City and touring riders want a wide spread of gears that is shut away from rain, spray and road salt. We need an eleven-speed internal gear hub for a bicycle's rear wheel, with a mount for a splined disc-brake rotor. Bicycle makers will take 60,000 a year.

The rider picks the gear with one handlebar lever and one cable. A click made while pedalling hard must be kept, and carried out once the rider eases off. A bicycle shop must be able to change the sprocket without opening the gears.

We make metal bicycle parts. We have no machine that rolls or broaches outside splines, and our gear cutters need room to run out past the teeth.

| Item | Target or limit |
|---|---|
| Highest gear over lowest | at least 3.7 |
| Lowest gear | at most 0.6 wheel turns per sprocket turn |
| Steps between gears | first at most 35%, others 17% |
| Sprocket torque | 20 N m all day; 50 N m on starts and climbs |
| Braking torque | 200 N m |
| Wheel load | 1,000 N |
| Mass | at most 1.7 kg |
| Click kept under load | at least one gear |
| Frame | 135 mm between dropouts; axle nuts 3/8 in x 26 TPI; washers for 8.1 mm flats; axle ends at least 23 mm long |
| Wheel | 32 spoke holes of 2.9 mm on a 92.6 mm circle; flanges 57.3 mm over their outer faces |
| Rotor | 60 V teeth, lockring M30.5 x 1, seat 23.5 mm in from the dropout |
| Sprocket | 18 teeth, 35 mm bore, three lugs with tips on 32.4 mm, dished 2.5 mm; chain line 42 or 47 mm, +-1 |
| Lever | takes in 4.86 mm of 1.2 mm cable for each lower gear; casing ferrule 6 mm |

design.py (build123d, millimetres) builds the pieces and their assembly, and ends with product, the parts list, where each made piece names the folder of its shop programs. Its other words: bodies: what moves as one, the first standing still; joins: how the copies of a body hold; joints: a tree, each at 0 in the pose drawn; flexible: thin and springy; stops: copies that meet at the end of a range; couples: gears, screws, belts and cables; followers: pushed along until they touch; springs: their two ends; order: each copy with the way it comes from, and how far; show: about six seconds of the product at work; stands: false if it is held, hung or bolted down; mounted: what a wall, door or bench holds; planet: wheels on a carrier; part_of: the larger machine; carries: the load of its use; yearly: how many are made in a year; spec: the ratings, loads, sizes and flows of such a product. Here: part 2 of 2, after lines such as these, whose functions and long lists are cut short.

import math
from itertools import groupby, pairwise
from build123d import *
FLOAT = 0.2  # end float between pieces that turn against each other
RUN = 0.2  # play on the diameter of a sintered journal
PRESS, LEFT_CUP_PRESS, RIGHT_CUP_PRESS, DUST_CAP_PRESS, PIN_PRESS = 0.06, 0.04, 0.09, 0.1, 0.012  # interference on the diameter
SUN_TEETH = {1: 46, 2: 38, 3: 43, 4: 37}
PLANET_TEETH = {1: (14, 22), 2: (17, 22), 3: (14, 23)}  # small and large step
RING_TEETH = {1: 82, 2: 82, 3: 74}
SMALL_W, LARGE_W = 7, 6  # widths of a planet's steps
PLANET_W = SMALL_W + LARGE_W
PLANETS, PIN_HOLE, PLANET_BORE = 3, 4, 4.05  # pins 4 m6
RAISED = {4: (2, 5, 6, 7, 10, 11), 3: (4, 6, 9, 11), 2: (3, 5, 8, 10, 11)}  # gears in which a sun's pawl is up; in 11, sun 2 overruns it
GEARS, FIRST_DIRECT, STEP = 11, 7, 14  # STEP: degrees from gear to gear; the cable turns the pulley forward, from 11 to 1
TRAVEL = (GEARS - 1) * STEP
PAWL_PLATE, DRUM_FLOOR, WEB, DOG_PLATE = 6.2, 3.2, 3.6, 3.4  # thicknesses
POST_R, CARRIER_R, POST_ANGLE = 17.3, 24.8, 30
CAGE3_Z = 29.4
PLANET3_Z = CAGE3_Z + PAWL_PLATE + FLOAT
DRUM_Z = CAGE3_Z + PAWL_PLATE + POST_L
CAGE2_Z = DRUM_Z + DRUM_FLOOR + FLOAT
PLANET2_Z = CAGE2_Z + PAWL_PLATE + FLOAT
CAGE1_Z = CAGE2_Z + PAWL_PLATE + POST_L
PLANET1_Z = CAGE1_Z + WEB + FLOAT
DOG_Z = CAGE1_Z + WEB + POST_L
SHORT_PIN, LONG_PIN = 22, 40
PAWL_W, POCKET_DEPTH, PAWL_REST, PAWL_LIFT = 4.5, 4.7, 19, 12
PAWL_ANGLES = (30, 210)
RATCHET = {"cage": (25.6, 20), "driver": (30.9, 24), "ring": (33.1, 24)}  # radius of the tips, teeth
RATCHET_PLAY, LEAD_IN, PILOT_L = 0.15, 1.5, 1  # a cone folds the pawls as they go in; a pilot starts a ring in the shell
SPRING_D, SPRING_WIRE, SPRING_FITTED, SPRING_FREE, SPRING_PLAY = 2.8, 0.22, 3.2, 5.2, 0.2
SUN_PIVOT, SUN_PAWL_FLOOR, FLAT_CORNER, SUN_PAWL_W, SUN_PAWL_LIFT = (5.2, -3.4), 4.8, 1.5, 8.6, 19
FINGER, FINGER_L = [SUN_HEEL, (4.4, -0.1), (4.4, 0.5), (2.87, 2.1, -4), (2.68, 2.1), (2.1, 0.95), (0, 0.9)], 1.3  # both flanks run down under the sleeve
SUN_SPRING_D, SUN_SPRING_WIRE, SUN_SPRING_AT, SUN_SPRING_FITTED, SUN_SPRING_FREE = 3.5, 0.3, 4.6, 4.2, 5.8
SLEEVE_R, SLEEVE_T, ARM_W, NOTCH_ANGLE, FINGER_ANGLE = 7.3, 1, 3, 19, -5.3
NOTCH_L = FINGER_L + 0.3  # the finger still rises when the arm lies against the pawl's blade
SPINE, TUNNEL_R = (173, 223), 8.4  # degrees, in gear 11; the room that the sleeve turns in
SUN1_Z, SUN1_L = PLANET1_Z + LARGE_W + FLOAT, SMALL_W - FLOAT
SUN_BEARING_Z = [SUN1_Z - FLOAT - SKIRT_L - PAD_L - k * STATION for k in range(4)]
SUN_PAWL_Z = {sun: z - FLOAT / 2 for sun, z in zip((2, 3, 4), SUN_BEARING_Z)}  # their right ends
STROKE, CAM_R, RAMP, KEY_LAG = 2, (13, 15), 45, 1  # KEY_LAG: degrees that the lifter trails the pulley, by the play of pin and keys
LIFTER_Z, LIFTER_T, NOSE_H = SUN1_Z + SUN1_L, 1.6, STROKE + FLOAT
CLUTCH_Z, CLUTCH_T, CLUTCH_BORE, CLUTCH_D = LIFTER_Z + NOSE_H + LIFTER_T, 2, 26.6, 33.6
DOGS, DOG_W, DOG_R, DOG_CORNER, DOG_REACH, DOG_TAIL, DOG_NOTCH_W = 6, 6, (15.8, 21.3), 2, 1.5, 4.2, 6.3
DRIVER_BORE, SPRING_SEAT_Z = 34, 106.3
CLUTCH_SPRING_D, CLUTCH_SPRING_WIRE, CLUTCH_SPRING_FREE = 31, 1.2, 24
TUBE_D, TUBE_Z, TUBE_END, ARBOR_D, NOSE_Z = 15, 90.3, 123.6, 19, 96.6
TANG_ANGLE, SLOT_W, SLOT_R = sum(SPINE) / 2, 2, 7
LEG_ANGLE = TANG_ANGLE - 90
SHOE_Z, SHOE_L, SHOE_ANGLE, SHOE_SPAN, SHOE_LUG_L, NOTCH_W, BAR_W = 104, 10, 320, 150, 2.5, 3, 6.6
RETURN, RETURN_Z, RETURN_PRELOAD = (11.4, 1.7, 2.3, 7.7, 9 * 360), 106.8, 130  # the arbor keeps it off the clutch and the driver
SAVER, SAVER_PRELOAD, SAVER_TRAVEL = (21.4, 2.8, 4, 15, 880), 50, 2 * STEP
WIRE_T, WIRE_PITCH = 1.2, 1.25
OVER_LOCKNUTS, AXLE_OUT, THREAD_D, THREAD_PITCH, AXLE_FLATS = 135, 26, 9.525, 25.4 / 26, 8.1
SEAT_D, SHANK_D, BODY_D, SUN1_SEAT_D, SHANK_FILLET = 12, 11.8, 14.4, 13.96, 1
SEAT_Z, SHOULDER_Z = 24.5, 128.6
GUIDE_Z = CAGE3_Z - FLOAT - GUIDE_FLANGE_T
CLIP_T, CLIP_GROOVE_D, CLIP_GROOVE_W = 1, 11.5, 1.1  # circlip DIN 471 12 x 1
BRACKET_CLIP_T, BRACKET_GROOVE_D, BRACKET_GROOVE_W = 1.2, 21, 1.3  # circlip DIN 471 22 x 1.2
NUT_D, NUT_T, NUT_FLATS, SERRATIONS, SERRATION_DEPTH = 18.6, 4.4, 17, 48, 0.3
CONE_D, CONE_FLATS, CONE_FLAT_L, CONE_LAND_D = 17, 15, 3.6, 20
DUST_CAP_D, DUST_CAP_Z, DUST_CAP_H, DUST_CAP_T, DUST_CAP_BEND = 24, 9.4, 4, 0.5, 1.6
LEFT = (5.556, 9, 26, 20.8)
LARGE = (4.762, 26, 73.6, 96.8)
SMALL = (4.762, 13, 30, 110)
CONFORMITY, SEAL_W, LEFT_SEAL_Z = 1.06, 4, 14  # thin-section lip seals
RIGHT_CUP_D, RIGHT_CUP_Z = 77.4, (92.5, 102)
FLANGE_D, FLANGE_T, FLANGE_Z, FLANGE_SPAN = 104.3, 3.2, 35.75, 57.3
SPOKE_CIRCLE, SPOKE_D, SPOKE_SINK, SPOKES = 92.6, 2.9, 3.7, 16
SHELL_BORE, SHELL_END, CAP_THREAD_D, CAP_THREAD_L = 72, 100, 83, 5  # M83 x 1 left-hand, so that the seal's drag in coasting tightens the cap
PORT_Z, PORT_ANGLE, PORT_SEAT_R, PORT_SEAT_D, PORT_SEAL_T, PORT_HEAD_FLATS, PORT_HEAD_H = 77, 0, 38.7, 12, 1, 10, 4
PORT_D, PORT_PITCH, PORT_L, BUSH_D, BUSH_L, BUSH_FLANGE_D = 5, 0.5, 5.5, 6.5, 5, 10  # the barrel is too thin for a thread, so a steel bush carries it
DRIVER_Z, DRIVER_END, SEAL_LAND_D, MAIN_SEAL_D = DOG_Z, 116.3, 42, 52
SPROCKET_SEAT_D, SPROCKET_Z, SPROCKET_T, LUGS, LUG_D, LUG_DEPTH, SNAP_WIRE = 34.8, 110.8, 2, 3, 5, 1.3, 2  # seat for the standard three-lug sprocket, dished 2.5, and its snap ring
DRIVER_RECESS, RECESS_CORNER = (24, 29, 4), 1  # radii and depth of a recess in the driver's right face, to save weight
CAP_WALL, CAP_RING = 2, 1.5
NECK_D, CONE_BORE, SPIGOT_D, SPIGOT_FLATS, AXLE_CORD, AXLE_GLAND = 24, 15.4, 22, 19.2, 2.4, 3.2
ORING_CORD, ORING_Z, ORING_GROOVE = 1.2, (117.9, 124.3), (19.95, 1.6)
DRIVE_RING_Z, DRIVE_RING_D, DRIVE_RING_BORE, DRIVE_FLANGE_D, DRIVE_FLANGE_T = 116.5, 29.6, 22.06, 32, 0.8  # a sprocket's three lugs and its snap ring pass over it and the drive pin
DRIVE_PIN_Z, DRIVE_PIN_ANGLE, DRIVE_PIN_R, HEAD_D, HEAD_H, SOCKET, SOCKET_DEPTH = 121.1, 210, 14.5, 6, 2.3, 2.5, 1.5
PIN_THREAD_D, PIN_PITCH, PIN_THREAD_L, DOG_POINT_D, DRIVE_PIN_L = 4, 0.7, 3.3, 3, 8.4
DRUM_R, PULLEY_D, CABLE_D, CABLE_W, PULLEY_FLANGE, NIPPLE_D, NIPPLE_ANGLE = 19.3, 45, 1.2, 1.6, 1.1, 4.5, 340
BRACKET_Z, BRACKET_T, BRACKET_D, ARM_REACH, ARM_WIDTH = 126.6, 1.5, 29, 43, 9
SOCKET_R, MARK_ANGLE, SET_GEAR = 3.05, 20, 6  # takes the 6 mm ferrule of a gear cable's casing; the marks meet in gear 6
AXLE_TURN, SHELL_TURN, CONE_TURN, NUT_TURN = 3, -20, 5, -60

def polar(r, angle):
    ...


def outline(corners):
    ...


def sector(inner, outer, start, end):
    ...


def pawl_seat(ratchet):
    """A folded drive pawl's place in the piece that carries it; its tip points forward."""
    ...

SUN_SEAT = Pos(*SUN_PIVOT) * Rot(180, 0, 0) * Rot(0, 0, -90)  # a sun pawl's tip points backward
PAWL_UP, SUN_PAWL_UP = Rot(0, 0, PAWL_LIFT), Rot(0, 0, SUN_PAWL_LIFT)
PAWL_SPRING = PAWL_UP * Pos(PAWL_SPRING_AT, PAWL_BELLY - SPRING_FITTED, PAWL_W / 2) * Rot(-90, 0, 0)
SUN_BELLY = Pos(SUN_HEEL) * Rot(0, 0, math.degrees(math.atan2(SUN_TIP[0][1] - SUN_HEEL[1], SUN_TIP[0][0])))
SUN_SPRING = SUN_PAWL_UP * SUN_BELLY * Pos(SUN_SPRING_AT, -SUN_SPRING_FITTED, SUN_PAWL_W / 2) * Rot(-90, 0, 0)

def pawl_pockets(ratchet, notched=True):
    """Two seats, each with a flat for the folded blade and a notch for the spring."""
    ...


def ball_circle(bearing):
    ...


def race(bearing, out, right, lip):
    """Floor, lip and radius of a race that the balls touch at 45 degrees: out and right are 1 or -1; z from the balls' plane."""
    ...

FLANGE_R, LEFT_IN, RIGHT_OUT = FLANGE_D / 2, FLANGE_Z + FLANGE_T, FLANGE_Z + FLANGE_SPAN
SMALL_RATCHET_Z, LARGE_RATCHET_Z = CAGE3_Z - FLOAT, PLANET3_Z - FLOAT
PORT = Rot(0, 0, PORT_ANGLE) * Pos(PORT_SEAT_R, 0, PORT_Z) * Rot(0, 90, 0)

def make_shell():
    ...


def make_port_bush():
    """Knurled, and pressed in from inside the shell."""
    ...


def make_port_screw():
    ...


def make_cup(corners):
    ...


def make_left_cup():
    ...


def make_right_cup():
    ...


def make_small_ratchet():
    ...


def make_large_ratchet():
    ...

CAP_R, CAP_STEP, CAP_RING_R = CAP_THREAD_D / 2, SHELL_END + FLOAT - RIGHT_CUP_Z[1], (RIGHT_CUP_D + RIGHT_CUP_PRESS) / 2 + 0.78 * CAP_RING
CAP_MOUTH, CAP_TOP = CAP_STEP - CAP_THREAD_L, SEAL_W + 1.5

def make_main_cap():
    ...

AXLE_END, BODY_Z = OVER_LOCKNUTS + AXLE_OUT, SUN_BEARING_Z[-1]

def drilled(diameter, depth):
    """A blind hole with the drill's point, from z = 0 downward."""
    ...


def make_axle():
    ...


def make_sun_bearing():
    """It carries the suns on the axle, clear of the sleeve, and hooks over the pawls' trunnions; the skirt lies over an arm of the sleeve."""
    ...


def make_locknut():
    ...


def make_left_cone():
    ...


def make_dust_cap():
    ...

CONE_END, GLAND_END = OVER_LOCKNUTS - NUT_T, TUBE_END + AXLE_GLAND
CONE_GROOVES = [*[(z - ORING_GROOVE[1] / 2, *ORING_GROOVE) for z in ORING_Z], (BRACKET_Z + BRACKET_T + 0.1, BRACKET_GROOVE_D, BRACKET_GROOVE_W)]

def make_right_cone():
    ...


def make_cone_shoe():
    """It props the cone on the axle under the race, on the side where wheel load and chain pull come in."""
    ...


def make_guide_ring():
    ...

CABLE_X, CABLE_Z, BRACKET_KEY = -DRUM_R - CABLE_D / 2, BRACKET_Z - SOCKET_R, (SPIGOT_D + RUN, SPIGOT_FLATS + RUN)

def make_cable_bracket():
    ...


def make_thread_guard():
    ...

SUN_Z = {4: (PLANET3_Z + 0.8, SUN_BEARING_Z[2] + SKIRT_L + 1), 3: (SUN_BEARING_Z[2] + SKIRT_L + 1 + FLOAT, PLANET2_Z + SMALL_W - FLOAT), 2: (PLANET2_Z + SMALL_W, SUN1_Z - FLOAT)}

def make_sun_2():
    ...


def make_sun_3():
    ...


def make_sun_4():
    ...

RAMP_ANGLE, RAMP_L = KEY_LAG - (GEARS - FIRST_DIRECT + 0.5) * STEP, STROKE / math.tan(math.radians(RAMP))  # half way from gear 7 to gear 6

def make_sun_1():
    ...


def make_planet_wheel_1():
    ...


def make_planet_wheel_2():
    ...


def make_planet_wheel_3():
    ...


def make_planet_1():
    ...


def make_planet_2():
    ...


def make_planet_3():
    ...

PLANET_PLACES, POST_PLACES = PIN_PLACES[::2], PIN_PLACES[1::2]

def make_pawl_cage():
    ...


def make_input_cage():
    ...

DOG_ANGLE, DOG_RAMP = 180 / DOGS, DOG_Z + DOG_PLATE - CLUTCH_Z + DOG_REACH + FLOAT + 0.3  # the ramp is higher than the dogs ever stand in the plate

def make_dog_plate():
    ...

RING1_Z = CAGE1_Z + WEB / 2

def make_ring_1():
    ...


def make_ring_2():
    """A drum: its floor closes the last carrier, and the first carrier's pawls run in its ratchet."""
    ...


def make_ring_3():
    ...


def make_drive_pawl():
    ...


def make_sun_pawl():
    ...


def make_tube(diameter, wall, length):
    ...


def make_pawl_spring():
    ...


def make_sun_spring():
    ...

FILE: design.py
# ---- Driver

DRIVER_PAWL_R, DRIVER_FACE_Z = RATCHET["driver"][0] - RATCHET_PLAY, DOG_Z + DOG_PLATE + FLOAT
GROOVE_END_Z, SNAP_Z = CLUTCH_Z + DOG_TAIL + STROKE + FLOAT, SPROCKET_Z + SPROCKET_T + SNAP_WIRE / 2

def driver():
    """Outside from the left end, and inside from the right end; z from the left end."""
    def from_end(point, bearing):
        return point[0], point[1] + bearing[3] - DRIVER_Z

    floor, edge, groove = race(LARGE, -1, 1, 34.4)
    wall, back, seat, end = POCKET_DEPTH + FLOAT, RIGHT_CUP_Z[1] - 0.8 - DRIVER_Z, SPROCKET_Z - DRIVER_Z, DRIVER_END - DRIVER_Z
    (near, far, depth), corner = DRIVER_RECESS, RECESS_CORNER
    bottom = back - depth
    outside = [(DRIVER_PAWL_R, 0), (DRIVER_PAWL_R, wall), (floor[0], wall), from_end(floor, LARGE), (*from_end(edge, LARGE), groove), (edge[0], back),
               (far, back), (far, bottom + corner), (far - corner, bottom, corner), (near + corner, bottom), (near, bottom + corner, corner), (near, back),
               (SEAL_LAND_D / 2, back), (SEAL_LAND_D / 2, seat - 1), (SEAL_LAND_D / 2 - 0.4, seat), (SPROCKET_SEAT_D / 2, seat), (SPROCKET_SEAT_D / 2, end - 0.4), (SPROCKET_SEAT_D / 2 - 0.4, end)]
    floor, edge, groove = race(SMALL, 1, -1, 13.6)
    spring, face = SPRING_SEAT_Z - DRIVER_Z, DRIVER_FACE_Z - DRIVER_Z
    inside = [(floor[0], end), from_end(floor, SMALL), (*from_end(edge, SMALL), groove), (edge[0], spring), (DRIVER_BORE / 2, spring), (DRIVER_BORE / 2, face),
              (CARRIER_R + RUN / 2, face), (CARRIER_R + RUN / 2, 0)]
    return outside, inside


LUG_CIRCLE = SPROCKET_SEAT_D / 2 - LUG_DEPTH + LUG_D / 2
DRIVER_SPRINGS = [Rot(0, 0, a) * Pos(0, 0, FLOAT / 2) * pawl_seat("driver") * PAWL_SPRING for a in PAWL_ANGLES]

def make_driver():
    outside, inside = driver()
    with BuildPart() as part:
        revolve(Plane.XZ * outline(outside + inside), Axis.Z)
        with BuildSketch():
            add(pawl_pockets("driver", notched=False))
        extrude(amount=POCKET_DEPTH, mode=Mode.SUBTRACT)
        with Locations(*[spring * Pos(0, 0, 4) for spring in DRIVER_SPRINGS]):
            add(drilled(SPRING_D + SPRING_PLAY, 4), mode=Mode.SUBTRACT)
        with BuildSketch(), PolarLocations(DOG_R[1] + 0.3, DOGS, DOG_ANGLE):  # splines for the sliding clutch
            RectangleRounded(10, DOG_W + 0.2, DOG_CORNER, align=(Align.MAX, Align.CENTER))
        extrude(amount=GROOVE_END_Z - DRIVER_Z, mode=Mode.SUBTRACT)
        with BuildSketch(Plane.XY.offset(SPROCKET_Z - DRIVER_Z)), PolarLocations(LUG_CIRCLE, LUGS):
            Circle(LUG_D / 2)
        extrude(amount=DRIVER_END - SPROCKET_Z, mode=Mode.SUBTRACT)
        with Locations((0, 0, SNAP_Z - DRIVER_Z)):
            Torus(SPROCKET_SEAT_D / 2, SNAP_WIRE / 2, mode=Mode.SUBTRACT)
    return part.part


# ---- Shift

SLEEVE_Z, COLLAR_L = SUN_PAWL_Z[4] + FLOAT, NOSE_Z - FLOAT - TUBE_Z
SLEEVE_L, ARM_END = NOSE_Z - 2 * FLOAT - SLEEVE_Z, FINGER_ANGLE + NOTCH_ANGLE / 2
ARM_Z = {sun: z + FLOAT - SLEEVE_Z for sun, z in SUN_PAWL_Z.items()}


def notches(sun):
    """From and to, in degrees, of the notches that let a sun's pawl rise."""
    runs = [list(run) for up, run in groupby(range(1, GEARS + 1), lambda g: g in RAISED[sun]) if up]
    return [(ARM_END - NOTCH_ANGLE + (GEARS - run[-1]) * STEP, ARM_END + (GEARS - run[0]) * STEP) for run in runs]


def make_control_sleeve():
    wall = (SLEEVE_R, SLEEVE_R + SLEEVE_T)
    with BuildPart() as sleeve:
        extrude(sector(*wall, *SPINE), SLEEVE_L, (0, 0, 1))
        for sun, z in ARM_Z.items():
            extrude(Pos(0, 0, z) * sector(*wall, ARM_END, SPINE[0]), ARM_W, (0, 0, 1))
            for span in notches(sun):
                extrude(Pos(0, 0, z) * sector(wall[0] - 1, wall[1] + 1, *span), NOTCH_L, (0, 0, 1), mode=Mode.SUBTRACT)
    return sleeve.part


def make_lifter():
    with BuildPart() as lifter:
        with BuildSketch(Plane.YZ.offset(CAM_R[0] - 1)):
            Polygon((0, 0), (3, 0), (3, NOSE_H), (-NOSE_H * RAMP_L / STROKE, NOSE_H), align=None)
        extrude(amount=CAM_R[1])
        add(Rot(0, 0, 180) * lifter.part)
        Cylinder(CAM_R[0], NOSE_H, align=(Align.CENTER, Align.CENTER, Align.MIN), mode=Mode.SUBTRACT)
        with BuildSketch(Plane.XY.offset(NOSE_H)):
            Circle(2 * CAM_R[1])
            Circle((ARBOR_D + RUN) / 2, mode=Mode.SUBTRACT)
            with PolarLocations(ARBOR_D / 2, 2, LEG_ANGLE):  # keys that slide in the tube's slots
                SlotOverall(ARBOR_D - 2 * SLOT_R - 1, SLOT_W - 0.1)
        extrude(amount=LIFTER_T)
        Cylinder(CAM_R[1], NOSE_H + LIFTER_T, rotation=(0, 0, 90), align=(Align.CENTER, Align.CENTER, Align.MIN), mode=Mode.INTERSECT)
    return lifter.part

def make_sliding_clutch():
    with BuildPart() as dog:
        with BuildSketch(Plane.XY.offset(-DOG_REACH)) as section:
            with Locations((DOG_R[0], 0)):
                Rectangle(DOG_R[1] - DOG_R[0], DOG_W, align=(Align.MIN, Align.CENTER))
            fillet(section.vertices().group_by(Axis.X)[-1], DOG_CORNER)
        extrude(amount=DOG_REACH + DOG_TAIL)
        with BuildSketch(Plane.YZ):  # a ramp behind, so that it clicks over when the rider pedals back
            Polygon((1.5 - DOG_W / 2, -DOG_REACH), (DOG_W / 2, -DOG_REACH), (DOG_W / 2, DOG_RAMP - DOG_REACH), align=None)
        extrude(amount=DOG_R[1], mode=Mode.SUBTRACT)
    with BuildPart() as clutch:
        add(make_tube(CLUTCH_D, (CLUTCH_D - CLUTCH_BORE) / 2, CLUTCH_T))
        with PolarLocations(0, DOGS, DOG_ANGLE):
            add(dog.part)
    return clutch.part


CLUTCH_SPRING_L = SPRING_SEAT_Z - CLUTCH_Z - CLUTCH_T


def make_clutch_spring():
    return make_tube(CLUTCH_SPRING_D, CLUTCH_SPRING_WIRE, CLUTCH_SPRING_L)


def coiling(spring):
    """Degrees that a leg's bend takes from the coil, the radius at which the leg begins, and the turns."""
    r, _, bend, _, angle = spring
    taken = math.degrees(math.asin(bend / (r - bend)))
    return taken, (r - bend) * math.cos(math.radians(taken)), (angle - 2 * taken) / 360


def leg_tips(spring):
    return [(spring[3], 0, 0), (*polar(*spring[3:]), coiling(spring)[2] * WIRE_PITCH)]


def make_torsion_spring(spring):
    """Right-handed, with both legs bent inward; the fixed leg lies along x. Its load winds it tighter."""
    (r, width, _, _, turn), (taken, root, turns) = spring, coiling(spring)
    with BuildPart() as part:
        add(Pos(0, 0, -WIRE_T / 2) * make_tube(2 * r + width, width, turns * WIRE_PITCH + WIRE_T))
        for tip, angle, side in zip(leg_tips(spring), (0, turn), (1, -1)):
            with BuildLine() as path:
                leg = Line(tip, (*polar(root, angle), tip[2]))
                TangentArc(leg @ 1, (*polar(r, angle + side * taken), tip[2]), tangent=leg % 1)
            with BuildSketch(Plane(tip, (0, 0, 1), leg % 0)):
                Rectangle(WIRE_T - 0.02, width - 0.02)
            sweep(path=path.line)
    return part.part


def make_return_spring():
    return make_torsion_spring(RETURN)


def make_saver_spring():
    """It passes the cable's pull to the drive pin, and stores a shift that the loaded gears hold back."""
    return make_torsion_spring(SAVER)


TANG_W = 2 * (SLEEVE_R + SLEEVE_T) * math.sin(math.radians(SPINE[1] - TANG_ANGLE)) + 0.1
DRIVE_PIN = Pos(DRIVE_PIN_R, 0, DRIVE_PIN_Z) * Rot(0, 90, 0)  # before it is turned to its angle


def make_shift_tube():
    with BuildPart() as tube:
        Cylinder(ARBOR_D / 2, COLLAR_L, align=(Align.CENTER, Align.CENTER, Align.MIN))
        Cylinder(TUBE_D / 2, TUBE_END - TUBE_Z, align=(Align.CENTER, Align.CENTER, Align.MIN))
        Hole((SHANK_D + 0.1) / 2)
        with BuildSketch():  # for the sleeve's spine; for the lifter's keys and the return spring
            with PolarLocations(0, 1, TANG_ANGLE):
                Rectangle(ARBOR_D, TANG_W, align=(Align.MIN, Align.CENTER))
            with PolarLocations(SLOT_R, 2, LEG_ANGLE):
                SlotOverall(ARBOR_D, SLOT_W, align=(Align.MIN, Align.CENTER))
        extrude(amount=COLLAR_L, mode=Mode.SUBTRACT)
        with BuildSketch(Plane.XY.offset(SHOE_Z - FLOAT - TUBE_Z)):  # a bar passes the cone's shoe, which holds the spring wound until the drive pin is in
            Circle(TUBE_D)
            with PolarLocations(0, 1, DRIVE_PIN_ANGLE):
                Rectangle(TUBE_D, BAR_W, align=(Align.MIN, Align.CENTER), mode=Mode.SUBTRACT)
        extrude(amount=SHOE_L + 2 * FLOAT, mode=Mode.SUBTRACT)
        with Locations(Pos(0, 0, -TUBE_Z) * Rot(0, 0, DRIVE_PIN_ANGLE) * DRIVE_PIN):
            Hole((DOG_POINT_D + 0.1) / 2, DRIVE_PIN_R)
    return tube.part


DRIVE_RING_L = BRACKET_Z - FLOAT - DRIVE_RING_Z
DRIVE_RING = [(DRIVE_RING_D / 2 - 0.3, DRIVE_RING_L), (DRIVE_RING_D / 2, DRIVE_RING_L - 0.3), (DRIVE_RING_D / 2, DRIVE_FLANGE_T), (DRIVE_FLANGE_D / 2, DRIVE_FLANGE_T), (DRIVE_FLANGE_D / 2, 0),
              (DRIVE_RING_BORE / 2 + 0.25, 0), (DRIVE_RING_BORE / 2, 0.6), (DRIVE_RING_BORE / 2, DRIVE_RING_L)]
SPOT_FACE_D, RUN_OUT_D, RUN_OUT_L = HEAD_D + 0.5, PIN_THREAD_D + 0.5, 0.9


def make_drive_ring():
    """It shuts the cone's window between two O-rings; the drive pin lies along +x."""
    with BuildPart() as ring:
        revolve(Plane.XZ * outline(DRIVE_RING), Axis.Z)
        with Locations(Pos(0, 0, -DRIVE_RING_Z) * DRIVE_PIN):
            Cylinder(SPOT_FACE_D / 2, 1, align=(Align.CENTER, Align.CENTER, Align.MIN), mode=Mode.SUBTRACT)
            CounterBoreHole(PIN_THREAD_D / 2, RUN_OUT_D / 2, RUN_OUT_L, DRIVE_PIN_R)
    return ring.part


def drive_pin(thread_d):
    return [(0, -DRIVE_PIN_L), (DOG_POINT_D / 2 - 0.4, -DRIVE_PIN_L), (DOG_POINT_D / 2, 0.4 - DRIVE_PIN_L), (DOG_POINT_D / 2, -PIN_THREAD_L), (thread_d / 2, -PIN_THREAD_L), (thread_d / 2, 0),
            (HEAD_D / 2, 0), (HEAD_D / 2, HEAD_H - 0.2), (HEAD_D / 2 - 0.2, HEAD_H), (0, HEAD_H)]


def make_drive_pin():
    """A screw whose point finds the shift tube's hole, and whose head keys the pulley."""
    with BuildPart() as pin:
        revolve(Plane.XZ * outline(drive_pin(PIN_THREAD_D)), Axis.Z)
        with BuildSketch(Plane.XY.offset(HEAD_H)):
            RegularPolygon(SOCKET / 2, 6, major_radius=False)
        extrude(amount=-SOCKET_DEPTH, mode=Mode.SUBTRACT)
    return pin.part


PULLEY_Z = DRIVE_RING_Z + DRIVE_FLANGE_T + 0.1
PULLEY_L, GROOVE_Z = BRACKET_Z - FLOAT - PULLEY_Z, (CABLE_Z - CABLE_W / 2 - PULLEY_Z, CABLE_Z + CABLE_W / 2 - PULLEY_Z)
PULLEY_BORE_R, SAVER_ROOM = (DRIVE_RING_D + RUN) / 2, GROOVE_Z[0] - PULLEY_FLANGE
PULLEY = [(PULLEY_BORE_R + 0.1, 0), (DRUM_R - 0.05, 0), (DRUM_R, SAVER_ROOM), (PULLEY_D / 2, SAVER_ROOM), (PULLEY_D / 2, GROOVE_Z[0]), (DRUM_R, GROOVE_Z[0]),
          (DRUM_R, GROOVE_Z[1]), (PULLEY_D / 2, GROOVE_Z[1]), (PULLEY_D / 2, PULLEY_L), (PULLEY_BORE_R, PULLEY_L)]
SAVER_LEG = math.degrees(math.asin(HEAD_D / 2 / SAVER[3]) + math.asin(SAVER[1] / 2 / SAVER[3]))  # where the moving leg meets the drive pin's head
SAVER_TURN = SAVER_LEG - SAVER[4] % 360
PULLEY_CORES, CORE_W = [(60, 114), (146, 201), (247, 340)], 1.6  # pockets that keep the wall even


def make_pulley():
    """It slides onto the drive ring, with the drive pin along +x between a wall and the saver spring's leg."""
    (r, width, bend, _, _), taken, reach = SAVER, coiling(SAVER)[0], DRIVE_PIN_R + HEAD_H + 0.2
    with BuildPart() as pulley:
        revolve(Plane.XZ * outline(PULLEY), Axis.Z)
        with BuildSketch():
            with PolarLocations(0, 2, 0, SAVER_TRAVEL, endpoint=True):
                Rectangle(reach, HEAD_D + 0.1, align=(Align.MIN, Align.CENTER))
            make_hull()
        extrude(amount=DRIVE_PIN_Z + HEAD_D / 2 + FLOAT - PULLEY_Z, taper=0.5, mode=Mode.SUBTRACT)
        for nose, end, play in ((SAVER_TURN + taken, SAVER_TURN - 7, 0), (SAVER_LEG - taken, SAVER_LEG + SAVER_TRAVEL + 7, 0.15)):  # each leg hooks round a nose, which keeps the preload
            with BuildSketch():
                Circle(r)
                Polygon((0, 0), *[polar(2 * r, a) for a in sorted((nose, end))], align=None, mode=Mode.INTERSECT)
                Circle(PULLEY_BORE_R - 1, mode=Mode.SUBTRACT)
                with PolarLocations(r - bend, 1, nose):
                    Circle(bend - width / 2 - play, mode=Mode.SUBTRACT)
            extrude(amount=SAVER_ROOM, taper=0.5, mode=Mode.SUBTRACT)
        with BuildSketch():
            for start, end in PULLEY_CORES:
                SlotArc(Edge.make_circle((PULLEY_BORE_R + DRUM_R) / 2, start_angle=start, end_angle=end), CORE_W)
        extrude(amount=GROOVE_Z[1], taper=0.5, mode=Mode.SUBTRACT)
        with BuildSketch(), PolarLocations(DRUM_R, 1, NIPPLE_ANGLE - DRIVE_PIN_ANGLE):  # seat for the cable's nipple
            Circle(NIPPLE_D / 2)
            Rectangle(6, CABLE_W, align=(Align.MIN, Align.CENTER))
        extrude(amount=PULLEY_L, mode=Mode.SUBTRACT)
        with Locations(Rot(0, 0, MARK_ANGLE + (GEARS - SET_GEAR) * STEP - DRIVE_PIN_ANGLE) * Pos(DRUM_R, 0, PULLEY_L)):  # setting mark
            Box(5, 1, 0.8, mode=Mode.SUBTRACT)
    return pulley.part


# ---- Bought parts

def make_ball_retainer(bearing):
    ball, count = bearing[:2]
    with BuildPart() as retainer:
        add(Pos(0, 0, -0.5) * make_tube(2 * ball_circle(bearing) + 1, 1, 1))
        with PolarLocations(ball_circle(bearing), count):
            Sphere(ball / 2)
    return retainer.part


def make_lip_seal(shaft, bore, width):
    """The air side is z = 0."""
    r, h = shaft / 2, (bore - shaft) / 2
    return make_cup([(r + a * h, b * width) for a, b in [(0.25, 0), (1, 0), (1, 1), (0.7, 1), (0.7, 0.3), (0.45, 0.3), (0.35, 0.9), (0.1, 0.9), (0, 0.7)]])


def make_o_ring(inner, outer, cord):
    """Its cord left round, not squeezed, midway between two diameters."""
    with BuildPart() as ring:
        with BuildSketch(Plane.XZ), Locations(((inner + outer) / 4, 0)):
            Circle(cord / 2)
        revolve(axis=Axis.Z)
    return ring.part


def make_pin(length):
    with BuildPart() as pin:
        Cylinder((PIN_HOLE + PIN_PRESS) / 2, length, align=(Align.CENTER, Align.CENTER, Align.MIN))
        chamfer(pin.edges().filter_by(GeomType.CIRCLE), 0.2)
    return pin.part


def make_spring_pin(length):
    """As it sits, squeezed in its hole."""
    with BuildPart() as pin:
        add(make_pin(length))
        Hole(PIN_HOLE / 2 - 0.8)
        Box(PIN_HOLE, 0.4, length, align=(Align.MIN, Align.CENTER, Align.MIN), mode=Mode.SUBTRACT)
    return pin.part


def make_circlip(groove, thickness, width, lug, hole, gap):
    r = groove / 2
    with BuildPart() as clip:
        with BuildSketch():
            add(sector(r, r + width, 2 * gap, 360 - 2 * gap))
            for span in ((gap, 3 * gap), (-3 * gap, -gap)):
                add(sector(r, r + lug, *span))
            with PolarLocations(r + lug / 2, 2, -2 * gap, 4 * gap, endpoint=True):
                Circle(hole / 2, mode=Mode.SUBTRACT)
        extrude(amount=thickness)
    return clip.part



HUB = Pos(0, 0, FLANGE_R) * Rot(-90, 0, 0) * Rot(0, 0, AXLE_TURN)
FLIP = Rot(180, 0, 0)


def at(z, turn=0):
    return HUB * Pos(0, 0, z) * Rot(0, 0, turn)


PAWLS = [at(z + FLOAT / 2, a) * pawl_seat(ratchet) for z, ratchet in ((DRIVER_Z, "driver"), (CAGE2_Z, "cage"), (PLANET3_Z, "ring"), (CAGE3_Z, "cage")) for a in PAWL_ANGLES]
SUN_PAWLS = [at(z) * SUN_SEAT for z in SUN_PAWL_Z.values()]
PLANET_SEATS = {stage: [at(z) * Pos(*p) * way for p in PLANET_PLACES] for stage, z, way in ((1, PLANET1_Z + PLANET_W, FLIP), (2, PLANET2_Z, Pos()), (3, PLANET3_Z, Pos()))}
SHORT_PIN_Z = DRUM_Z + DRUM_FLOOR - SHORT_PIN
RETURN_SEAT, SAVER_SEAT = at(RETURN_Z, LEG_ANGLE) * FLIP, at(PULLEY_Z + WIRE_T / 2, DRIVE_PIN_ANGLE + SAVER_TURN)

if __name__ == "__main__":
    planet_1, planet_2, planet_3, cage, locknut = make_planet_1(), make_planet_2(), make_planet_3(), make_pawl_cage(), make_locknut()
    wheel_1, wheel_2, wheel_3, sun_bearing = make_planet_wheel_1(), make_planet_wheel_2(), make_planet_wheel_3(), make_sun_bearing()
    pawl, sun_pawl, spring, sun_spring = make_drive_pawl(), make_sun_pawl(), make_pawl_spring(), make_sun_spring()
    long_pin, short_pin, long_spring_pin, short_spring_pin = make_pin(LONG_PIN), make_pin(SHORT_PIN), make_spring_pin(LONG_PIN), make_spring_pin(SHORT_PIN)
    o_ring = make_o_ring(ORING_GROOVE[0], DRIVE_RING_BORE, ORING_CORD)
    assembly = Compound(children=[
        at(0) * make_axle(),  # Axle-1
        at(0, SHELL_TURN) * make_shell(),  # Shell-1
        at(0, NUT_TURN) * locknut,  # Locknut-1
        at(OVER_LOCKNUTS) * FLIP * locknut,  # Locknut-2
        at(LEFT[3], CONE_TURN) * make_left_cone(),  # Left cone-1
        at(DUST_CAP_Z) * make_dust_cap(),  # Dust cap-1
        at(LEFT[3]) * make_left_cup(),  # Left cup-1
        at(LARGE[3]) * make_right_cup(),  # Right cup-1
        at(SMALL[3]) * make_right_cone(),  # Right cone-1
        at(SMALL_RATCHET_Z) * make_small_ratchet(),  # Small ratchet-1
        at(LARGE_RATCHET_Z) * make_large_ratchet(),  # Large ratchet-1
        at(RIGHT_CUP_Z[1]) * make_main_cap(),  # Main cap-1
        at(DRIVER_Z) * make_driver(),  # Driver-1
        at(GUIDE_Z) * make_guide_ring(),  # Guide ring-1
        at(SUN1_Z) * make_sun_1(),  # Sun 1-1
        at(SUN_Z[2][0]) * make_sun_2(),  # Sun 2-1
        at(SUN_Z[3][0]) * make_sun_3(),  # Sun 3-1
        at(SUN_Z[4][0]) * make_sun_4(),  # Sun 4-1
        *[at(z) * sun_bearing for z in SUN_BEARING_Z],  # Sun bearing
        *[seat * planet_1 for seat in PLANET_SEATS[1]],  # Planet 1
        *[seat * planet_2 for seat in PLANET_SEATS[2]],  # Planet 2
        *[seat * planet_3 for seat in PLANET_SEATS[3]],  # Planet 3

        *[seat * Pos(0, 0, SMALL_W) * wheel_1 for seat in PLANET_SEATS[1]],  # Planet wheel 1
        *[seat * Pos(0, 0, SMALL_W) * wheel_2 for seat in PLANET_SEATS[2]],  # Planet wheel 2
        *[seat * Pos(0, 0, SMALL_W) * wheel_3 for seat in PLANET_SEATS[3]],  # Planet wheel 3
        at(RING1_Z) * make_ring_1(),  # Ring 1-1
        at(DRUM_Z) * make_ring_2(),  # Ring 2-1
        at(PLANET3_Z) * make_ring_3(),  # Ring 3-1
        *[at(z) * cage for z in (CAGE2_Z, CAGE3_Z)],  # Pawl cage
        at(CAGE1_Z) * make_input_cage(),  # Input cage-1
        at(DOG_Z) * make_dog_plate(),  # Dog plate-1
        *[at(CAGE2_Z) * Pos(*p) * long_pin for p in PLANET_PLACES],  # Long pin
        *[at(SHORT_PIN_Z) * Pos(*p) * short_pin for p in PLANET_PLACES],  # Short pin
        *[at(CAGE2_Z) * Pos(*p) * long_spring_pin for p in POST_PLACES],  # Long spring pin
        *[at(SHORT_PIN_Z) * Pos(*p) * short_spring_pin for p in POST_PLACES],  # Short spring pin
        *[seat * PAWL_UP * pawl for seat in PAWLS],  # Drive pawl
        *[seat * SUN_PAWL_UP * sun_pawl for seat in SUN_PAWLS],  # Sun pawl
        *[seat * PAWL_SPRING * spring for seat in PAWLS],  # Pawl spring
        *[seat * SUN_SPRING * sun_spring for seat in SUN_PAWLS],  # Sun spring
        at(SLEEVE_Z) * make_control_sleeve(),  # Control sleeve-1
        at(LIFTER_Z) * make_lifter(),  # Lifter-1
        at(CLUTCH_Z) * make_sliding_clutch(),  # Sliding clutch-1
        at(CLUTCH_Z + CLUTCH_T) * make_clutch_spring(),  # Clutch spring-1
        RETURN_SEAT * make_return_spring(),  # Return spring-1
        at(TUBE_Z) * make_shift_tube(),  # Shift tube-1
        at(SHOE_Z, SHOE_ANGLE) * make_cone_shoe(),  # Cone shoe-1
        at(DRIVE_RING_Z, DRIVE_PIN_ANGLE) * make_drive_ring(),  # Drive ring-1
        at(0, DRIVE_PIN_ANGLE) * DRIVE_PIN * make_drive_pin(),  # Drive pin-1
        at(PULLEY_Z, DRIVE_PIN_ANGLE) * make_pulley(),  # Pulley-1
        SAVER_SEAT * make_saver_spring(),  # Saver spring-1
        at(BRACKET_Z) * make_cable_bracket(),  # Cable bracket-1
        at(OVER_LOCKNUTS) * make_thread_guard(),  # Thread guard-1
        at(LEFT[3]) * make_ball_retainer(LEFT),  # Left balls-1
        at(LARGE[3]) * make_ball_retainer(LARGE),  # Large balls-1
        at(SMALL[3]) * make_ball_retainer(SMALL),  # Small balls-1
        at(LEFT_SEAL_Z) * make_lip_seal(CONE_LAND_D, LEFT[2], SEAL_W),  # Left seal-1
        at(DRIVER_END) * FLIP * make_lip_seal(NECK_D, SMALL[2], SEAL_W),  # Driver seal-1
        at(RIGHT_CUP_Z[1] + SEAL_W) * FLIP * make_lip_seal(SEAL_LAND_D, MAIN_SEAL_D, SEAL_W),  # Main seal-1
        *[at(z) * o_ring for z in ORING_Z],  # Pulley O-ring

        at((SHELL_END + RIGHT_CUP_Z[1]) / 2) * make_o_ring(RIGHT_CUP_D + RIGHT_CUP_PRESS, 2 * CAP_RING_R, CAP_RING),  # Cap O-ring-1
        at(GLAND_END - AXLE_GLAND / 2) * make_o_ring(SHANK_D, CONE_BORE, AXLE_CORD),  # Axle O-ring-1
        at(GUIDE_Z - CLIP_T) * make_circlip(CLIP_GROOVE_D, CLIP_T, 1.7, 3.3, 1.7, 14),  # Circlip-1
        at(CONE_GROOVES[-1][0], 270) * make_circlip(BRACKET_GROOVE_D, BRACKET_CLIP_T, 2.8, 4.2, 2, 9),  # Bracket circlip-1
        at(0, SHELL_TURN) * PORT * Pos(0, 0, PORT_SEAL_T - PORT_L) * make_port_bush(),  # Port bush-1
        at(0, SHELL_TURN) * PORT * make_tube(11, 2.15, PORT_SEAL_T),  # Port seal-1
        at(0, SHELL_TURN) * PORT * Pos(0, 0, PORT_SEAL_T) * make_port_screw(),  # Port screw-1
    ])


def spot(place):
    return [round(v, 4) for v in place.position]


def copies(piece, *numbers):
    return [f"{piece}-{n}" for n in numbers]


def made(name, material, finish, **more):
    return {name: {"folder": name.lower().replace(" ", "_"), "material": material, "finish": finish, **more}}


def thread(male, d, pitch, start, end):
    return {"male": male, "d": d, "pitch": pitch, "from": [0, 0, start], "to": [0, 0, end]}


SINTERED = ["Ring 1", "Ring 2", "Ring 3", "Pawl cage", "Input cage", "Dog plate", "Drive pawl", "Sun pawl", "Sun bearing", "Lifter", "Sliding clutch", "Guide ring", "Cone shoe"]
HOBBED = ["Sun 1", "Sun 2", "Sun 3", "Sun 4", "Planet 1", "Planet 2", "Planet 3", "Planet wheel 1", "Planet wheel 2", "Planet wheel 3"]
CASE_STEEL, LEFTWARD, RIGHTWARD = "case-hardening steel 16MnCr5", [0, -1, 0], [0, 1, 0]
FORWARD = LEFTWARD
SEAL = {"material": "rubber NBR", "finish": "black rubber"}
HARD = {"material": "hardened steel, 60 HRC", "finish": "ground steel"}
SPRUNG = {"material": "spring steel", "finish": "blackened steel"}

# Turns for one turn of the stage's own carrier (the drum for stage 3), in gear 11
PLANET1_SPIN, PLANET2_SPIN = SUN_TEETH[1] / PLANET_TEETH[1][0], SUN_TEETH[3] / PLANET_TEETH[2][0]
PLANET3_SPIN = SUN_TEETH[4] / PLANET_TEETH[3][1]
RING1_RATIO = 1 + PLANET1_SPIN * PLANET_TEETH[1][1] / RING_TEETH[1]
RING2_RATIO = 1 + PLANET2_SPIN * PLANET_TEETH[2][1] / RING_TEETH[2]
RING3_RATIO = 1 + PLANET3_SPIN * PLANET_TEETH[3][0] / RING_TEETH[3]
SUN2_RATIO = 1 - PLANET2_SPIN * PLANET_TEETH[2][1] / SUN_TEETH[2]
CARRIER_OF = {1: "carrier", 2: "carrier", 3: "drum"}
PAWL_ON = ["driver", "driver", "carrier", "carrier", "ring 3", "ring 3", "drum", "drum"]
PAWL_IN = copies("Ring 1", 1, 1) + copies("Ring 2", 1, 1) + copies("Large ratchet", 1, 1) + copies("Small ratchet", 1, 1)
THREE = range(1, 4)


def hinge(name, on, place, axis=FORWARD, **more):
    return {"name": name, "type": "hinge", "on": on, "moves": name, "at": spot(place), "axis": axis, **more}


def put(*names, way=LEFTWARD, travel=190, **more):
    return {"put": list(names), "from": way, "travel": travel, **more}


def outward(angle):
    return spot(Pos(0, 0, -FLANGE_R) * HUB * Pos(*polar(1, angle)))


def planets_in(stage, way):
    """All three go in with their dots pointing the same way, not each outward; a dot faces its pinion, and so stays in sight between the plates."""
    return [put(f"@planet {stage}.{n}", way=way) for n in THREE]


def sun_in(n):
    """A bearing, then the pawl that slides under it, then the sun that goes over both."""
    return [put(f"Sun bearing-{n}"), put(f"Sun spring-{n}", way=outward(-SUN_PAWL_LIFT - SUN_BELLY.orientation.Z), travel=20),
            {"put": [f"Sun pawl-{n}"], "path": [[0, -FINGER_L - FLOAT, 0], [20 * v for v in outward(0)]]}, put(f"Sun {n + 1}-1")]


def pawls_in(first):
    return [put(*copies("Pawl spring", first, first + 1), travel=20), put(*copies("Drive pawl", first, first + 1), travel=20)]


product = {
    "name": "Internal gear hub, 11 speeds",
    "yearly": 60000,
    "part_of": "bicycle",
    "stands": False,
    "mounted": ["Axle-1"],
    "pieces": {  # the hub also holds 25 ml of oil, and the threads of the left cone and the drive pin a sealant; neither is drawn
        **made("Shell", "aluminium 6061-T6", "black anodised", threads=[thread(True, CAP_THREAD_D, 1, SHELL_END - CAP_THREAD_L, SHELL_END - 1)]),  # this thread and the main cap's are cut left-handed, but listed without a hand
        **made("Axle", "alloy steel 42CrMo4", "blackened steel", threads=[thread(True, THREAD_D, THREAD_PITCH, -AXLE_OUT, SEAT_Z - 2), thread(True, THREAD_D, THREAD_PITCH, SHOULDER_Z + 2, AXLE_END)]),
        **made("Locknut", "bolt steel 23MnB4", "blackened steel", threads=[thread(False, THREAD_D, THREAD_PITCH, 0, NUT_T)]),
        **made("Left cone", CASE_STEEL, "blackened steel", threads=[thread(False, THREAD_D, THREAD_PITCH, NUT_T - LEFT[3], 1.5)]),
        **made("Right cone", CASE_STEEL, "blackened steel"),
        **made("Left cup", CASE_STEEL, "blackened steel"),
        **made("Right cup", CASE_STEEL, "ground steel"),
        **made("Small ratchet", CASE_STEEL, "steel"),
        **made("Large ratchet", CASE_STEEL, "steel"),
        **made("Driver", CASE_STEEL, "blackened steel"),
        **made("Dust cap", "steel DC01", "zinc steel"),
        **made("Cable bracket", "structural steel S355", "zinc steel"),
        **made("Port bush", "cold-heading steel C10C", "zinc steel", threads=[thread(False, PORT_D, PORT_PITCH, 0, BUSH_L)]),
        **made("Port screw", "cold-heading steel C10C", "blackened steel", threads=[thread(True, PORT_D, PORT_PITCH, -PORT_L, -PORT_PITCH)]),
        **made("Shift tube", "alloy steel 42CrMo4", "steel"),
        **made("Drive ring", "free-cutting steel 11SMnPb30", "zinc steel",
               threads=[{**thread(False, PIN_THREAD_D, PIN_PITCH, 0, 0), "from": [DRIVE_PIN_R - RUN_OUT_L, 0, DRIVE_PIN_Z - DRIVE_RING_Z], "to": [DRIVE_RING_BORE / 2, 0, DRIVE_PIN_Z - DRIVE_RING_Z]}]),
        **made("Drive pin", "bolt steel 23MnB4", "blackened steel", threads=[thread(True, PIN_THREAD_D, PIN_PITCH, -PIN_THREAD_L, -PIN_PITCH)]),
        **made("Control sleeve", "spring steel", "steel"),
        **made("Pawl spring", "spring steel", "steel"),
        **made("Sun spring", "spring steel", "steel"),
        **made("Clutch spring", "spring steel", "steel"),
        **made("Return spring", "spring steel", "steel"),
        **made("Saver spring", "stainless spring steel 301", "steel"),
        **made("Main cap", "PA6-GF30", "black plastic", threads=[thread(False, CAP_THREAD_D, 1, CAP_MOUTH, CAP_STEP)]),
        **made("Pulley", "PA6-GF30", "black plastic"),
        **made("Thread guard", "PP", "#ece8d8 plastic"),
        **{name: entry for piece in SINTERED for name, entry in made(piece, "sintered steel", "steel").items()},
        **{name: entry for piece in HOBBED for name, entry in made(piece, CASE_STEEL, "steel").items()},
        "Long pin": {"bought": "hardened dowel pin 4 m6 x 40, steel, ISO 8734", **HARD},
        "Short pin": {"bought": "hardened dowel pin 4 m6 x 22, steel, ISO 8734", **HARD},
        "Long spring pin": {"bought": "slotted spring pin 4 x 40, heavy, ISO 8752", **SPRUNG},
        "Short spring pin": {"bought": "slotted spring pin 4 x 22, heavy, ISO 8752", **SPRUNG},
        "Left balls": {"bought": "caged ball bearing retainer, 9 balls of 7/32 in", **HARD},
        "Large balls": {"bought": "caged ball bearing retainer, 26 balls of 3/16 in", **HARD},
        "Small balls": {"bought": "caged ball bearing retainer, 13 balls of 3/16 in", **HARD},
        "Left seal": {"bought": "rotary shaft seal 20 x 26 x 4, nbr", **SEAL},
        "Driver seal": {"bought": "rotary shaft seal 24 x 30 x 4, nbr", **SEAL},
        "Main seal": {"bought": "rotary shaft seal 42 x 52 x 4, nbr", **SEAL},
        "Pulley O-ring": {"bought": "ORING 20x1.2", **SEAL},  # 50 Shore A and greased, so that the return spring overcomes them
        "Cap O-ring": {"bought": "ORING 77x1.5", **SEAL},
        "Axle O-ring": {"bought": "ORING 11.3x2.4", **SEAL},
        "Circlip": {"bought": "shaft circlip DIN 471 12 x 1, groove 11.5 x 1.1", **SPRUNG, "flexible": True},
        "Bracket circlip": {"bought": "shaft circlip DIN 471 22 x 1.2, groove 21 x 1.3", **SPRUNG, "flexible": True},
        "Port seal": {"bought": "bonded seal M6, 6.7 x 11 x 1, nitrile", "material": "steel", "finish": "blackened steel"},  # drawn without its rubber lip
    },
    "bodies": {  # the caged balls go round at about half the speed of the body that they are listed with
        "axle": ["Axle-1"],  # takes suns 3 and 4, held in gear 11, though they spin when their pawls are folded, and the loose guide ring
        "driver": ["Driver-1", "Driver seal-1", "Small balls-1", "Clutch spring-1", *copies("Pawl spring", 1, 2)],
        "clutch": ["Sliding clutch-1"],
        "carrier": ["Pawl cage-1", "Input cage-1", "Dog plate-1", *copies("Long pin", *THREE), *copies("Long spring pin", *THREE), *copies("Pawl spring", 3, 4)],
        "ring 1": ["Ring 1-1"],
        "sun 2": ["Sun 2-1"],
        "drum": ["Ring 2-1", "Pawl cage-2", *copies("Short pin", *THREE), *copies("Short spring pin", *THREE), *copies("Pawl spring", 7, 8)],
        "ring 3": ["Ring 3-1", *copies("Pawl spring", 5, 6)],
        "shell": ["Shell-1", "Left cup-1", "Right cup-1", "Small ratchet-1", "Large ratchet-1", "Main cap-1", "Cap O-ring-1", "Main seal-1", "Left seal-1",
                  "Left balls-1", "Large balls-1", "Port bush-1", "Port screw-1", "Port seal-1"],
        "shift": ["Drive ring-1", "Drive pin-1", "Control sleeve-1", "Shift tube-1"],
        "saver": ["Pulley-1", "Saver spring-1"],
        "lifter": ["Lifter-1"],
        **{f"planet {stage}.{n}": [f"Planet {stage}-{n}", f"Planet wheel {stage}-{n}"] for stage in THREE for n in THREE},
        **{f"pawl {n}": [f"Drive pawl-{n}"] for n in range(1, 9)},
        **{f"sun pawl {n}": [f"Sun pawl-{n}"] for n in THREE},
    },
    "joins": [
        *[[piece, "Shell-1", "press"] for piece in ("Left cup-1", "Right cup-1", "Small ratchet-1", "Large ratchet-1", "Port bush-1")],
        ["Left seal-1", "Left cup-1", "press"], ["Driver seal-1", "Driver-1", "press"], ["Main seal-1", "Main cap-1", "press"],
        ["Dust cap-1", "Left cone-1", "press"], ["Thread guard-1", "Axle-1", "press"],
        ["Circlip-1", "Axle-1", "snap"], ["Bracket circlip-1", "Right cone-1", "snap"],
        *[[f"{pin}-{n}", plate, "press"] for pin in ("Long pin", "Long spring pin") for n in THREE for plate in ("Pawl cage-1", "Input cage-1", "Dog plate-1")],
        *[[f"{pin}-{n}", plate, "press"] for pin in ("Short pin", "Short spring pin") for n in THREE for plate in ("Pawl cage-2", "Ring 2-1")],
    ],
    "joints": [
        *[hinge(name, "axle", at(z)) for name, z in (("driver", SMALL[3]), ("carrier", CAGE1_Z), ("ring 1", DOG_Z), ("sun 2", SUN_Z[2][0]), ("drum", DRUM_Z), ("ring 3", PLANET3_Z), ("shell", LEFT[3]))],
        *[hinge(f"planet {stage}.{n}", CARRIER_OF[stage], at(z) * Pos(*p)) for stage, z in ((1, PLANET1_Z), (2, PLANET2_Z), (3, PLANET3_Z)) for n, p in enumerate(PLANET_PLACES, 1)],
        *[hinge(f"pawl {n}", on, seat, RIGHTWARD, range=[-PAWL_LIFT - 1, 1]) for n, (on, seat) in enumerate(zip(PAWL_ON, PAWLS), 1)],
        *[hinge(f"sun pawl {n}", "axle", seat, LEFTWARD, range=[-SUN_PAWL_LIFT - 4, 1]) for n, seat in enumerate(SUN_PAWLS, 1)],
        hinge("shift", "axle", at(DRIVE_PIN_Z), range=[0, TRAVEL]),  # the handlebar lever's detent holds it, by the cable, against the return spring; lever and cable belong to the bicycle
        hinge("saver", "shift", at(DRIVE_PIN_Z), range=[0, SAVER_TRAVEL]),
        {"name": "lifter", "type": "slide", "on": "shift", "moves": "lifter", "at": spot(at(LIFTER_Z)), "axis": RIGHTWARD, "range": [0, STROKE]},
        {"name": "clutch", "type": "slide", "on": "driver", "moves": "clutch", "at": spot(at(CLUTCH_Z)), "axis": RIGHTWARD, "range": [0, STROKE]},  # out of the dog plate, in the driver's splines
    ],
    "stops": [{"joint": joint, "at": end, "between": ["Drive pin-1", wall]} for joint, travel, wall in (("shift", TRAVEL, "Right cone-1"), ("saver", SAVER_TRAVEL, "Pulley-1")) for end in (0, travel)],

    "couples": [  # those of gear 11; each other gear has its own, and the first and last of these drive forward only
        {"follows": "carrier", "drive": "driver", "ratio": 1, "between": ["Dog plate-1", "Sliding clutch-1"]},
        *[{"follows": f"planet {stage}.{n}", "drive": CARRIER_OF[stage], "ratio": spin, "between": [f"{step} {stage}-{n}", sun], "planet": True}
          for stage, spin, step, sun in ((1, PLANET1_SPIN, "Planet", "Sun 1-1"), (2, PLANET2_SPIN, "Planet", "Sun 3-1"), (3, PLANET3_SPIN, "Planet wheel", "Sun 4-1")) for n in THREE],
        {"follows": "ring 1", "drive": "carrier", "ratio": RING1_RATIO, "between": ["Ring 1-1", "Planet wheel 1-1"], "planet": True},
        {"follows": "sun 2", "drive": "carrier", "ratio": SUN2_RATIO, "between": ["Sun 2-1", "Planet wheel 2-1"], "planet": True},
        {"follows": "drum", "drive": "carrier", "ratio": RING2_RATIO, "between": ["Ring 2-1", "Planet wheel 2-1"], "planet": True},
        {"follows": "ring 3", "drive": "drum", "ratio": RING3_RATIO, "between": ["Ring 3-1", "Planet 3-1"], "planet": True},
        {"follows": "shell", "drive": "ring 3", "ratio": 1, "between": ["Large ratchet-1", "Drive pawl-5"]},
    ],
    "followers": [
        *[{"joint": f"pawl {n}", "between": [f"Drive pawl-{n}", ratchet], "toward": 1} for n, ratchet in enumerate(PAWL_IN, 1)],
        *[{"joint": f"sun pawl {n}", "between": [f"Sun pawl-{n}", "Control sleeve-1", f"Sun {n + 1}-1"], "toward": 1} for n in THREE],
        {"joint": "lifter", "between": ["Lifter-1", "Sun 1-1"], "toward": -1},
        {"joint": "clutch", "between": ["Sliding clutch-1", "Lifter-1"], "toward": -1},
    ],
    "springs": [
        *[{"copy": f"Pawl spring-{n}", "from": [on, spot(seat * PAWL_SPRING)], "to": [f"pawl {n}", spot(seat * PAWL_SPRING * Pos(0, 0, SPRING_FITTED))]}
          for n, (on, seat) in enumerate(zip(PAWL_ON, PAWLS), 1)],
        *[{"copy": f"Sun spring-{n}", "from": ["axle", spot(seat * SUN_SPRING)], "to": [f"sun pawl {n}", spot(seat * SUN_SPRING * Pos(0, 0, SUN_SPRING_FITTED))]}
          for n, seat in enumerate(SUN_PAWLS, 1)],
        {"copy": "Clutch spring-1", "from": ["clutch", spot(at(CLUTCH_Z + CLUTCH_T))], "to": ["driver", spot(at(SPRING_SEAT_Z))]},
        *[{"copy": copy, "from": [fixed, spot(seat * Pos(leg_tips(spring)[0]))], "to": ["shift", spot(seat * Pos(leg_tips(spring)[1]))]}
          for copy, fixed, seat, spring in (("Return spring-1", "axle", RETURN_SEAT, RETURN), ("Saver spring-1", "saver", SAVER_SEAT, SAVER))],
    ],
    "order": [  # pawls are listed as they stand, raised; a lead-in or a backward turn folds them as a ratchet goes over them
        {"group": "shell", "steps": [
            {"put": ["Shell-1"]},
            *[put(name, way=RIGHTWARD) for name in ("Small ratchet-1", "Large ratchet-1", "Right cup-1")],
            put("Left cup-1"),
            {"put": ["Port bush-1"], "path": [[10 * v for v in outward(SHELL_TURN + PORT_ANGLE + 180)], [0, 60, 0]]},
        ]},
        *[{"group": f"planet {stage}.{n}", "steps": [{"put": [f"Planet {stage}-{n}"]}, put(f"Planet wheel {stage}-{n}", way=way, travel=20)]}
          for stage, way in ((1, LEFTWARD), (2, RIGHTWARD), (3, RIGHTWARD)) for n in THREE],
        {"group": "carrier", "steps": [
            {"put": ["Pawl cage-1"]},
            put(*copies("Long pin", *THREE), way=RIGHTWARD),
            *planets_in(2, RIGHTWARD),
            put("Input cage-1", way=RIGHTWARD),
            *planets_in(1, RIGHTWARD),
            put("Dog plate-1", way=RIGHTWARD),
            put(*copies("Long spring pin", *THREE), way=RIGHTWARD),
            *pawls_in(3),
        ]},
        {"group": "drum", "steps": [
            {"put": ["Ring 2-1"]},
            put(*copies("Short pin", *THREE)),
            *planets_in(3, LEFTWARD),
            put("Ring 3-1"),
            put("Pawl cage-2"),
            put(*copies("Short spring pin", *THREE)),
            *pawls_in(5),
            *pawls_in(7),
        ]},
        {"group": "tube", "steps": [{"put": ["Shift tube-1"]}, put("Cone shoe-1", way=outward(SHOE_ANGLE), travel=20)]},
        {"group": "driver", "steps": [
            {"put": ["Right cone-1"]},
            *[put(name) for name in ("Axle O-ring-1", "Small balls-1", "Driver-1", "@tube")],
            put("Return spring-1"),  # it is wound by its preload before the moving leg drops into the slot
            *[put(name) for name in ("Clutch spring-1", "Sliding clutch-1", "Lifter-1", "Large balls-1")],
            *[put(f"Pawl spring-{n}", way=outward(angle + PAWL_REST + PAWL_LIFT), travel=20) for n, angle in enumerate(PAWL_ANGLES, 1)],
            put(*copies("Drive pawl", 1, 2)),
        ]},
        {"group": "left cone", "steps": [{"put": ["Left cone-1"]}, put("Dust cap-1")]},
        {"group": "cap", "steps": [{"put": ["Main cap-1"]}, put("Main seal-1")]},
        {"group": "pulley", "steps": [{"put": ["Pulley-1"]}, put("Saver spring-1", travel=20)]},
        {"put": ["Axle-1"]},
        put("Control sleeve-1"),
        *sun_in(1),
        *sun_in(2),
        *sun_in(3),
        put("Sun bearing-4"),
        put("@carrier", way=RIGHTWARD),
        put("Sun 1-1", way=RIGHTWARD),
        put("@drum"),
        put("Guide ring-1"),
        put("Circlip-1"),
        put("Ring 1-1", way=RIGHTWARD),
        put("@driver", way=RIGHTWARD),
        put("Locknut-2", way=RIGHTWARD),
        put("@shell"),
        put("Driver seal-1", way=RIGHTWARD),
        put("Cap O-ring-1", way=RIGHTWARD),
        put("@cap", way=RIGHTWARD),  # screwed down onto the right cup; its O-ring keeps it from turning
        put(*copies("Pulley O-ring", 1, 2), way=RIGHTWARD),
        put("Drive ring-1", way=RIGHTWARD),
        put("Drive pin-1", way=outward(DRIVE_PIN_ANGLE), travel=40),
        put("Left balls-1"),
        put("Left seal-1"),
        put("@left cone"),  # screwed in until the bearings have no play, then jammed by its locknut
        put("Locknut-1"),
        put("Port seal-1", way=outward(SHELL_TURN + PORT_ANGLE), travel=30),
        put("Port screw-1", way=outward(SHELL_TURN + PORT_ANGLE), travel=30),
        *[put(name, way=RIGHTWARD) for name in ("@pulley", "Cable bracket-1", "Bracket circlip-1")],  # these come off again for the bicycle's sprocket; the hub stays shut and set
        put("Thread guard-1", way=RIGHTWARD),
    ],
    "carries": [{"on": ["Shell-1"], "newtons": 1000}],
    "spec": {"size": [OVER_LOCKNUTS + 2 * AXLE_OUT, FLANGE_D, FLANGE_D], "grams": 1805, "mates": [["Shell-1", f"PCD {SPOKE_CIRCLE}"], ["Shell-1", "M30.5x1"], ["Axle-1", "3/8-26"]],
             "work": [{"drive": "driver", "by": "foot", "out": "shell", "travel": round(360 * RING2_RATIO * RING3_RATIO)}],
             "loads": [{"joint": "driver", "newton_metres": 50}]},

    "show": [{"move": {"driver": 360}, "seconds": 3.5, "steady": True}, {"move": {"shift": TRAVEL}, "seconds": 1.5}, {"move": {"shift": 0}, "seconds": 1}],
}
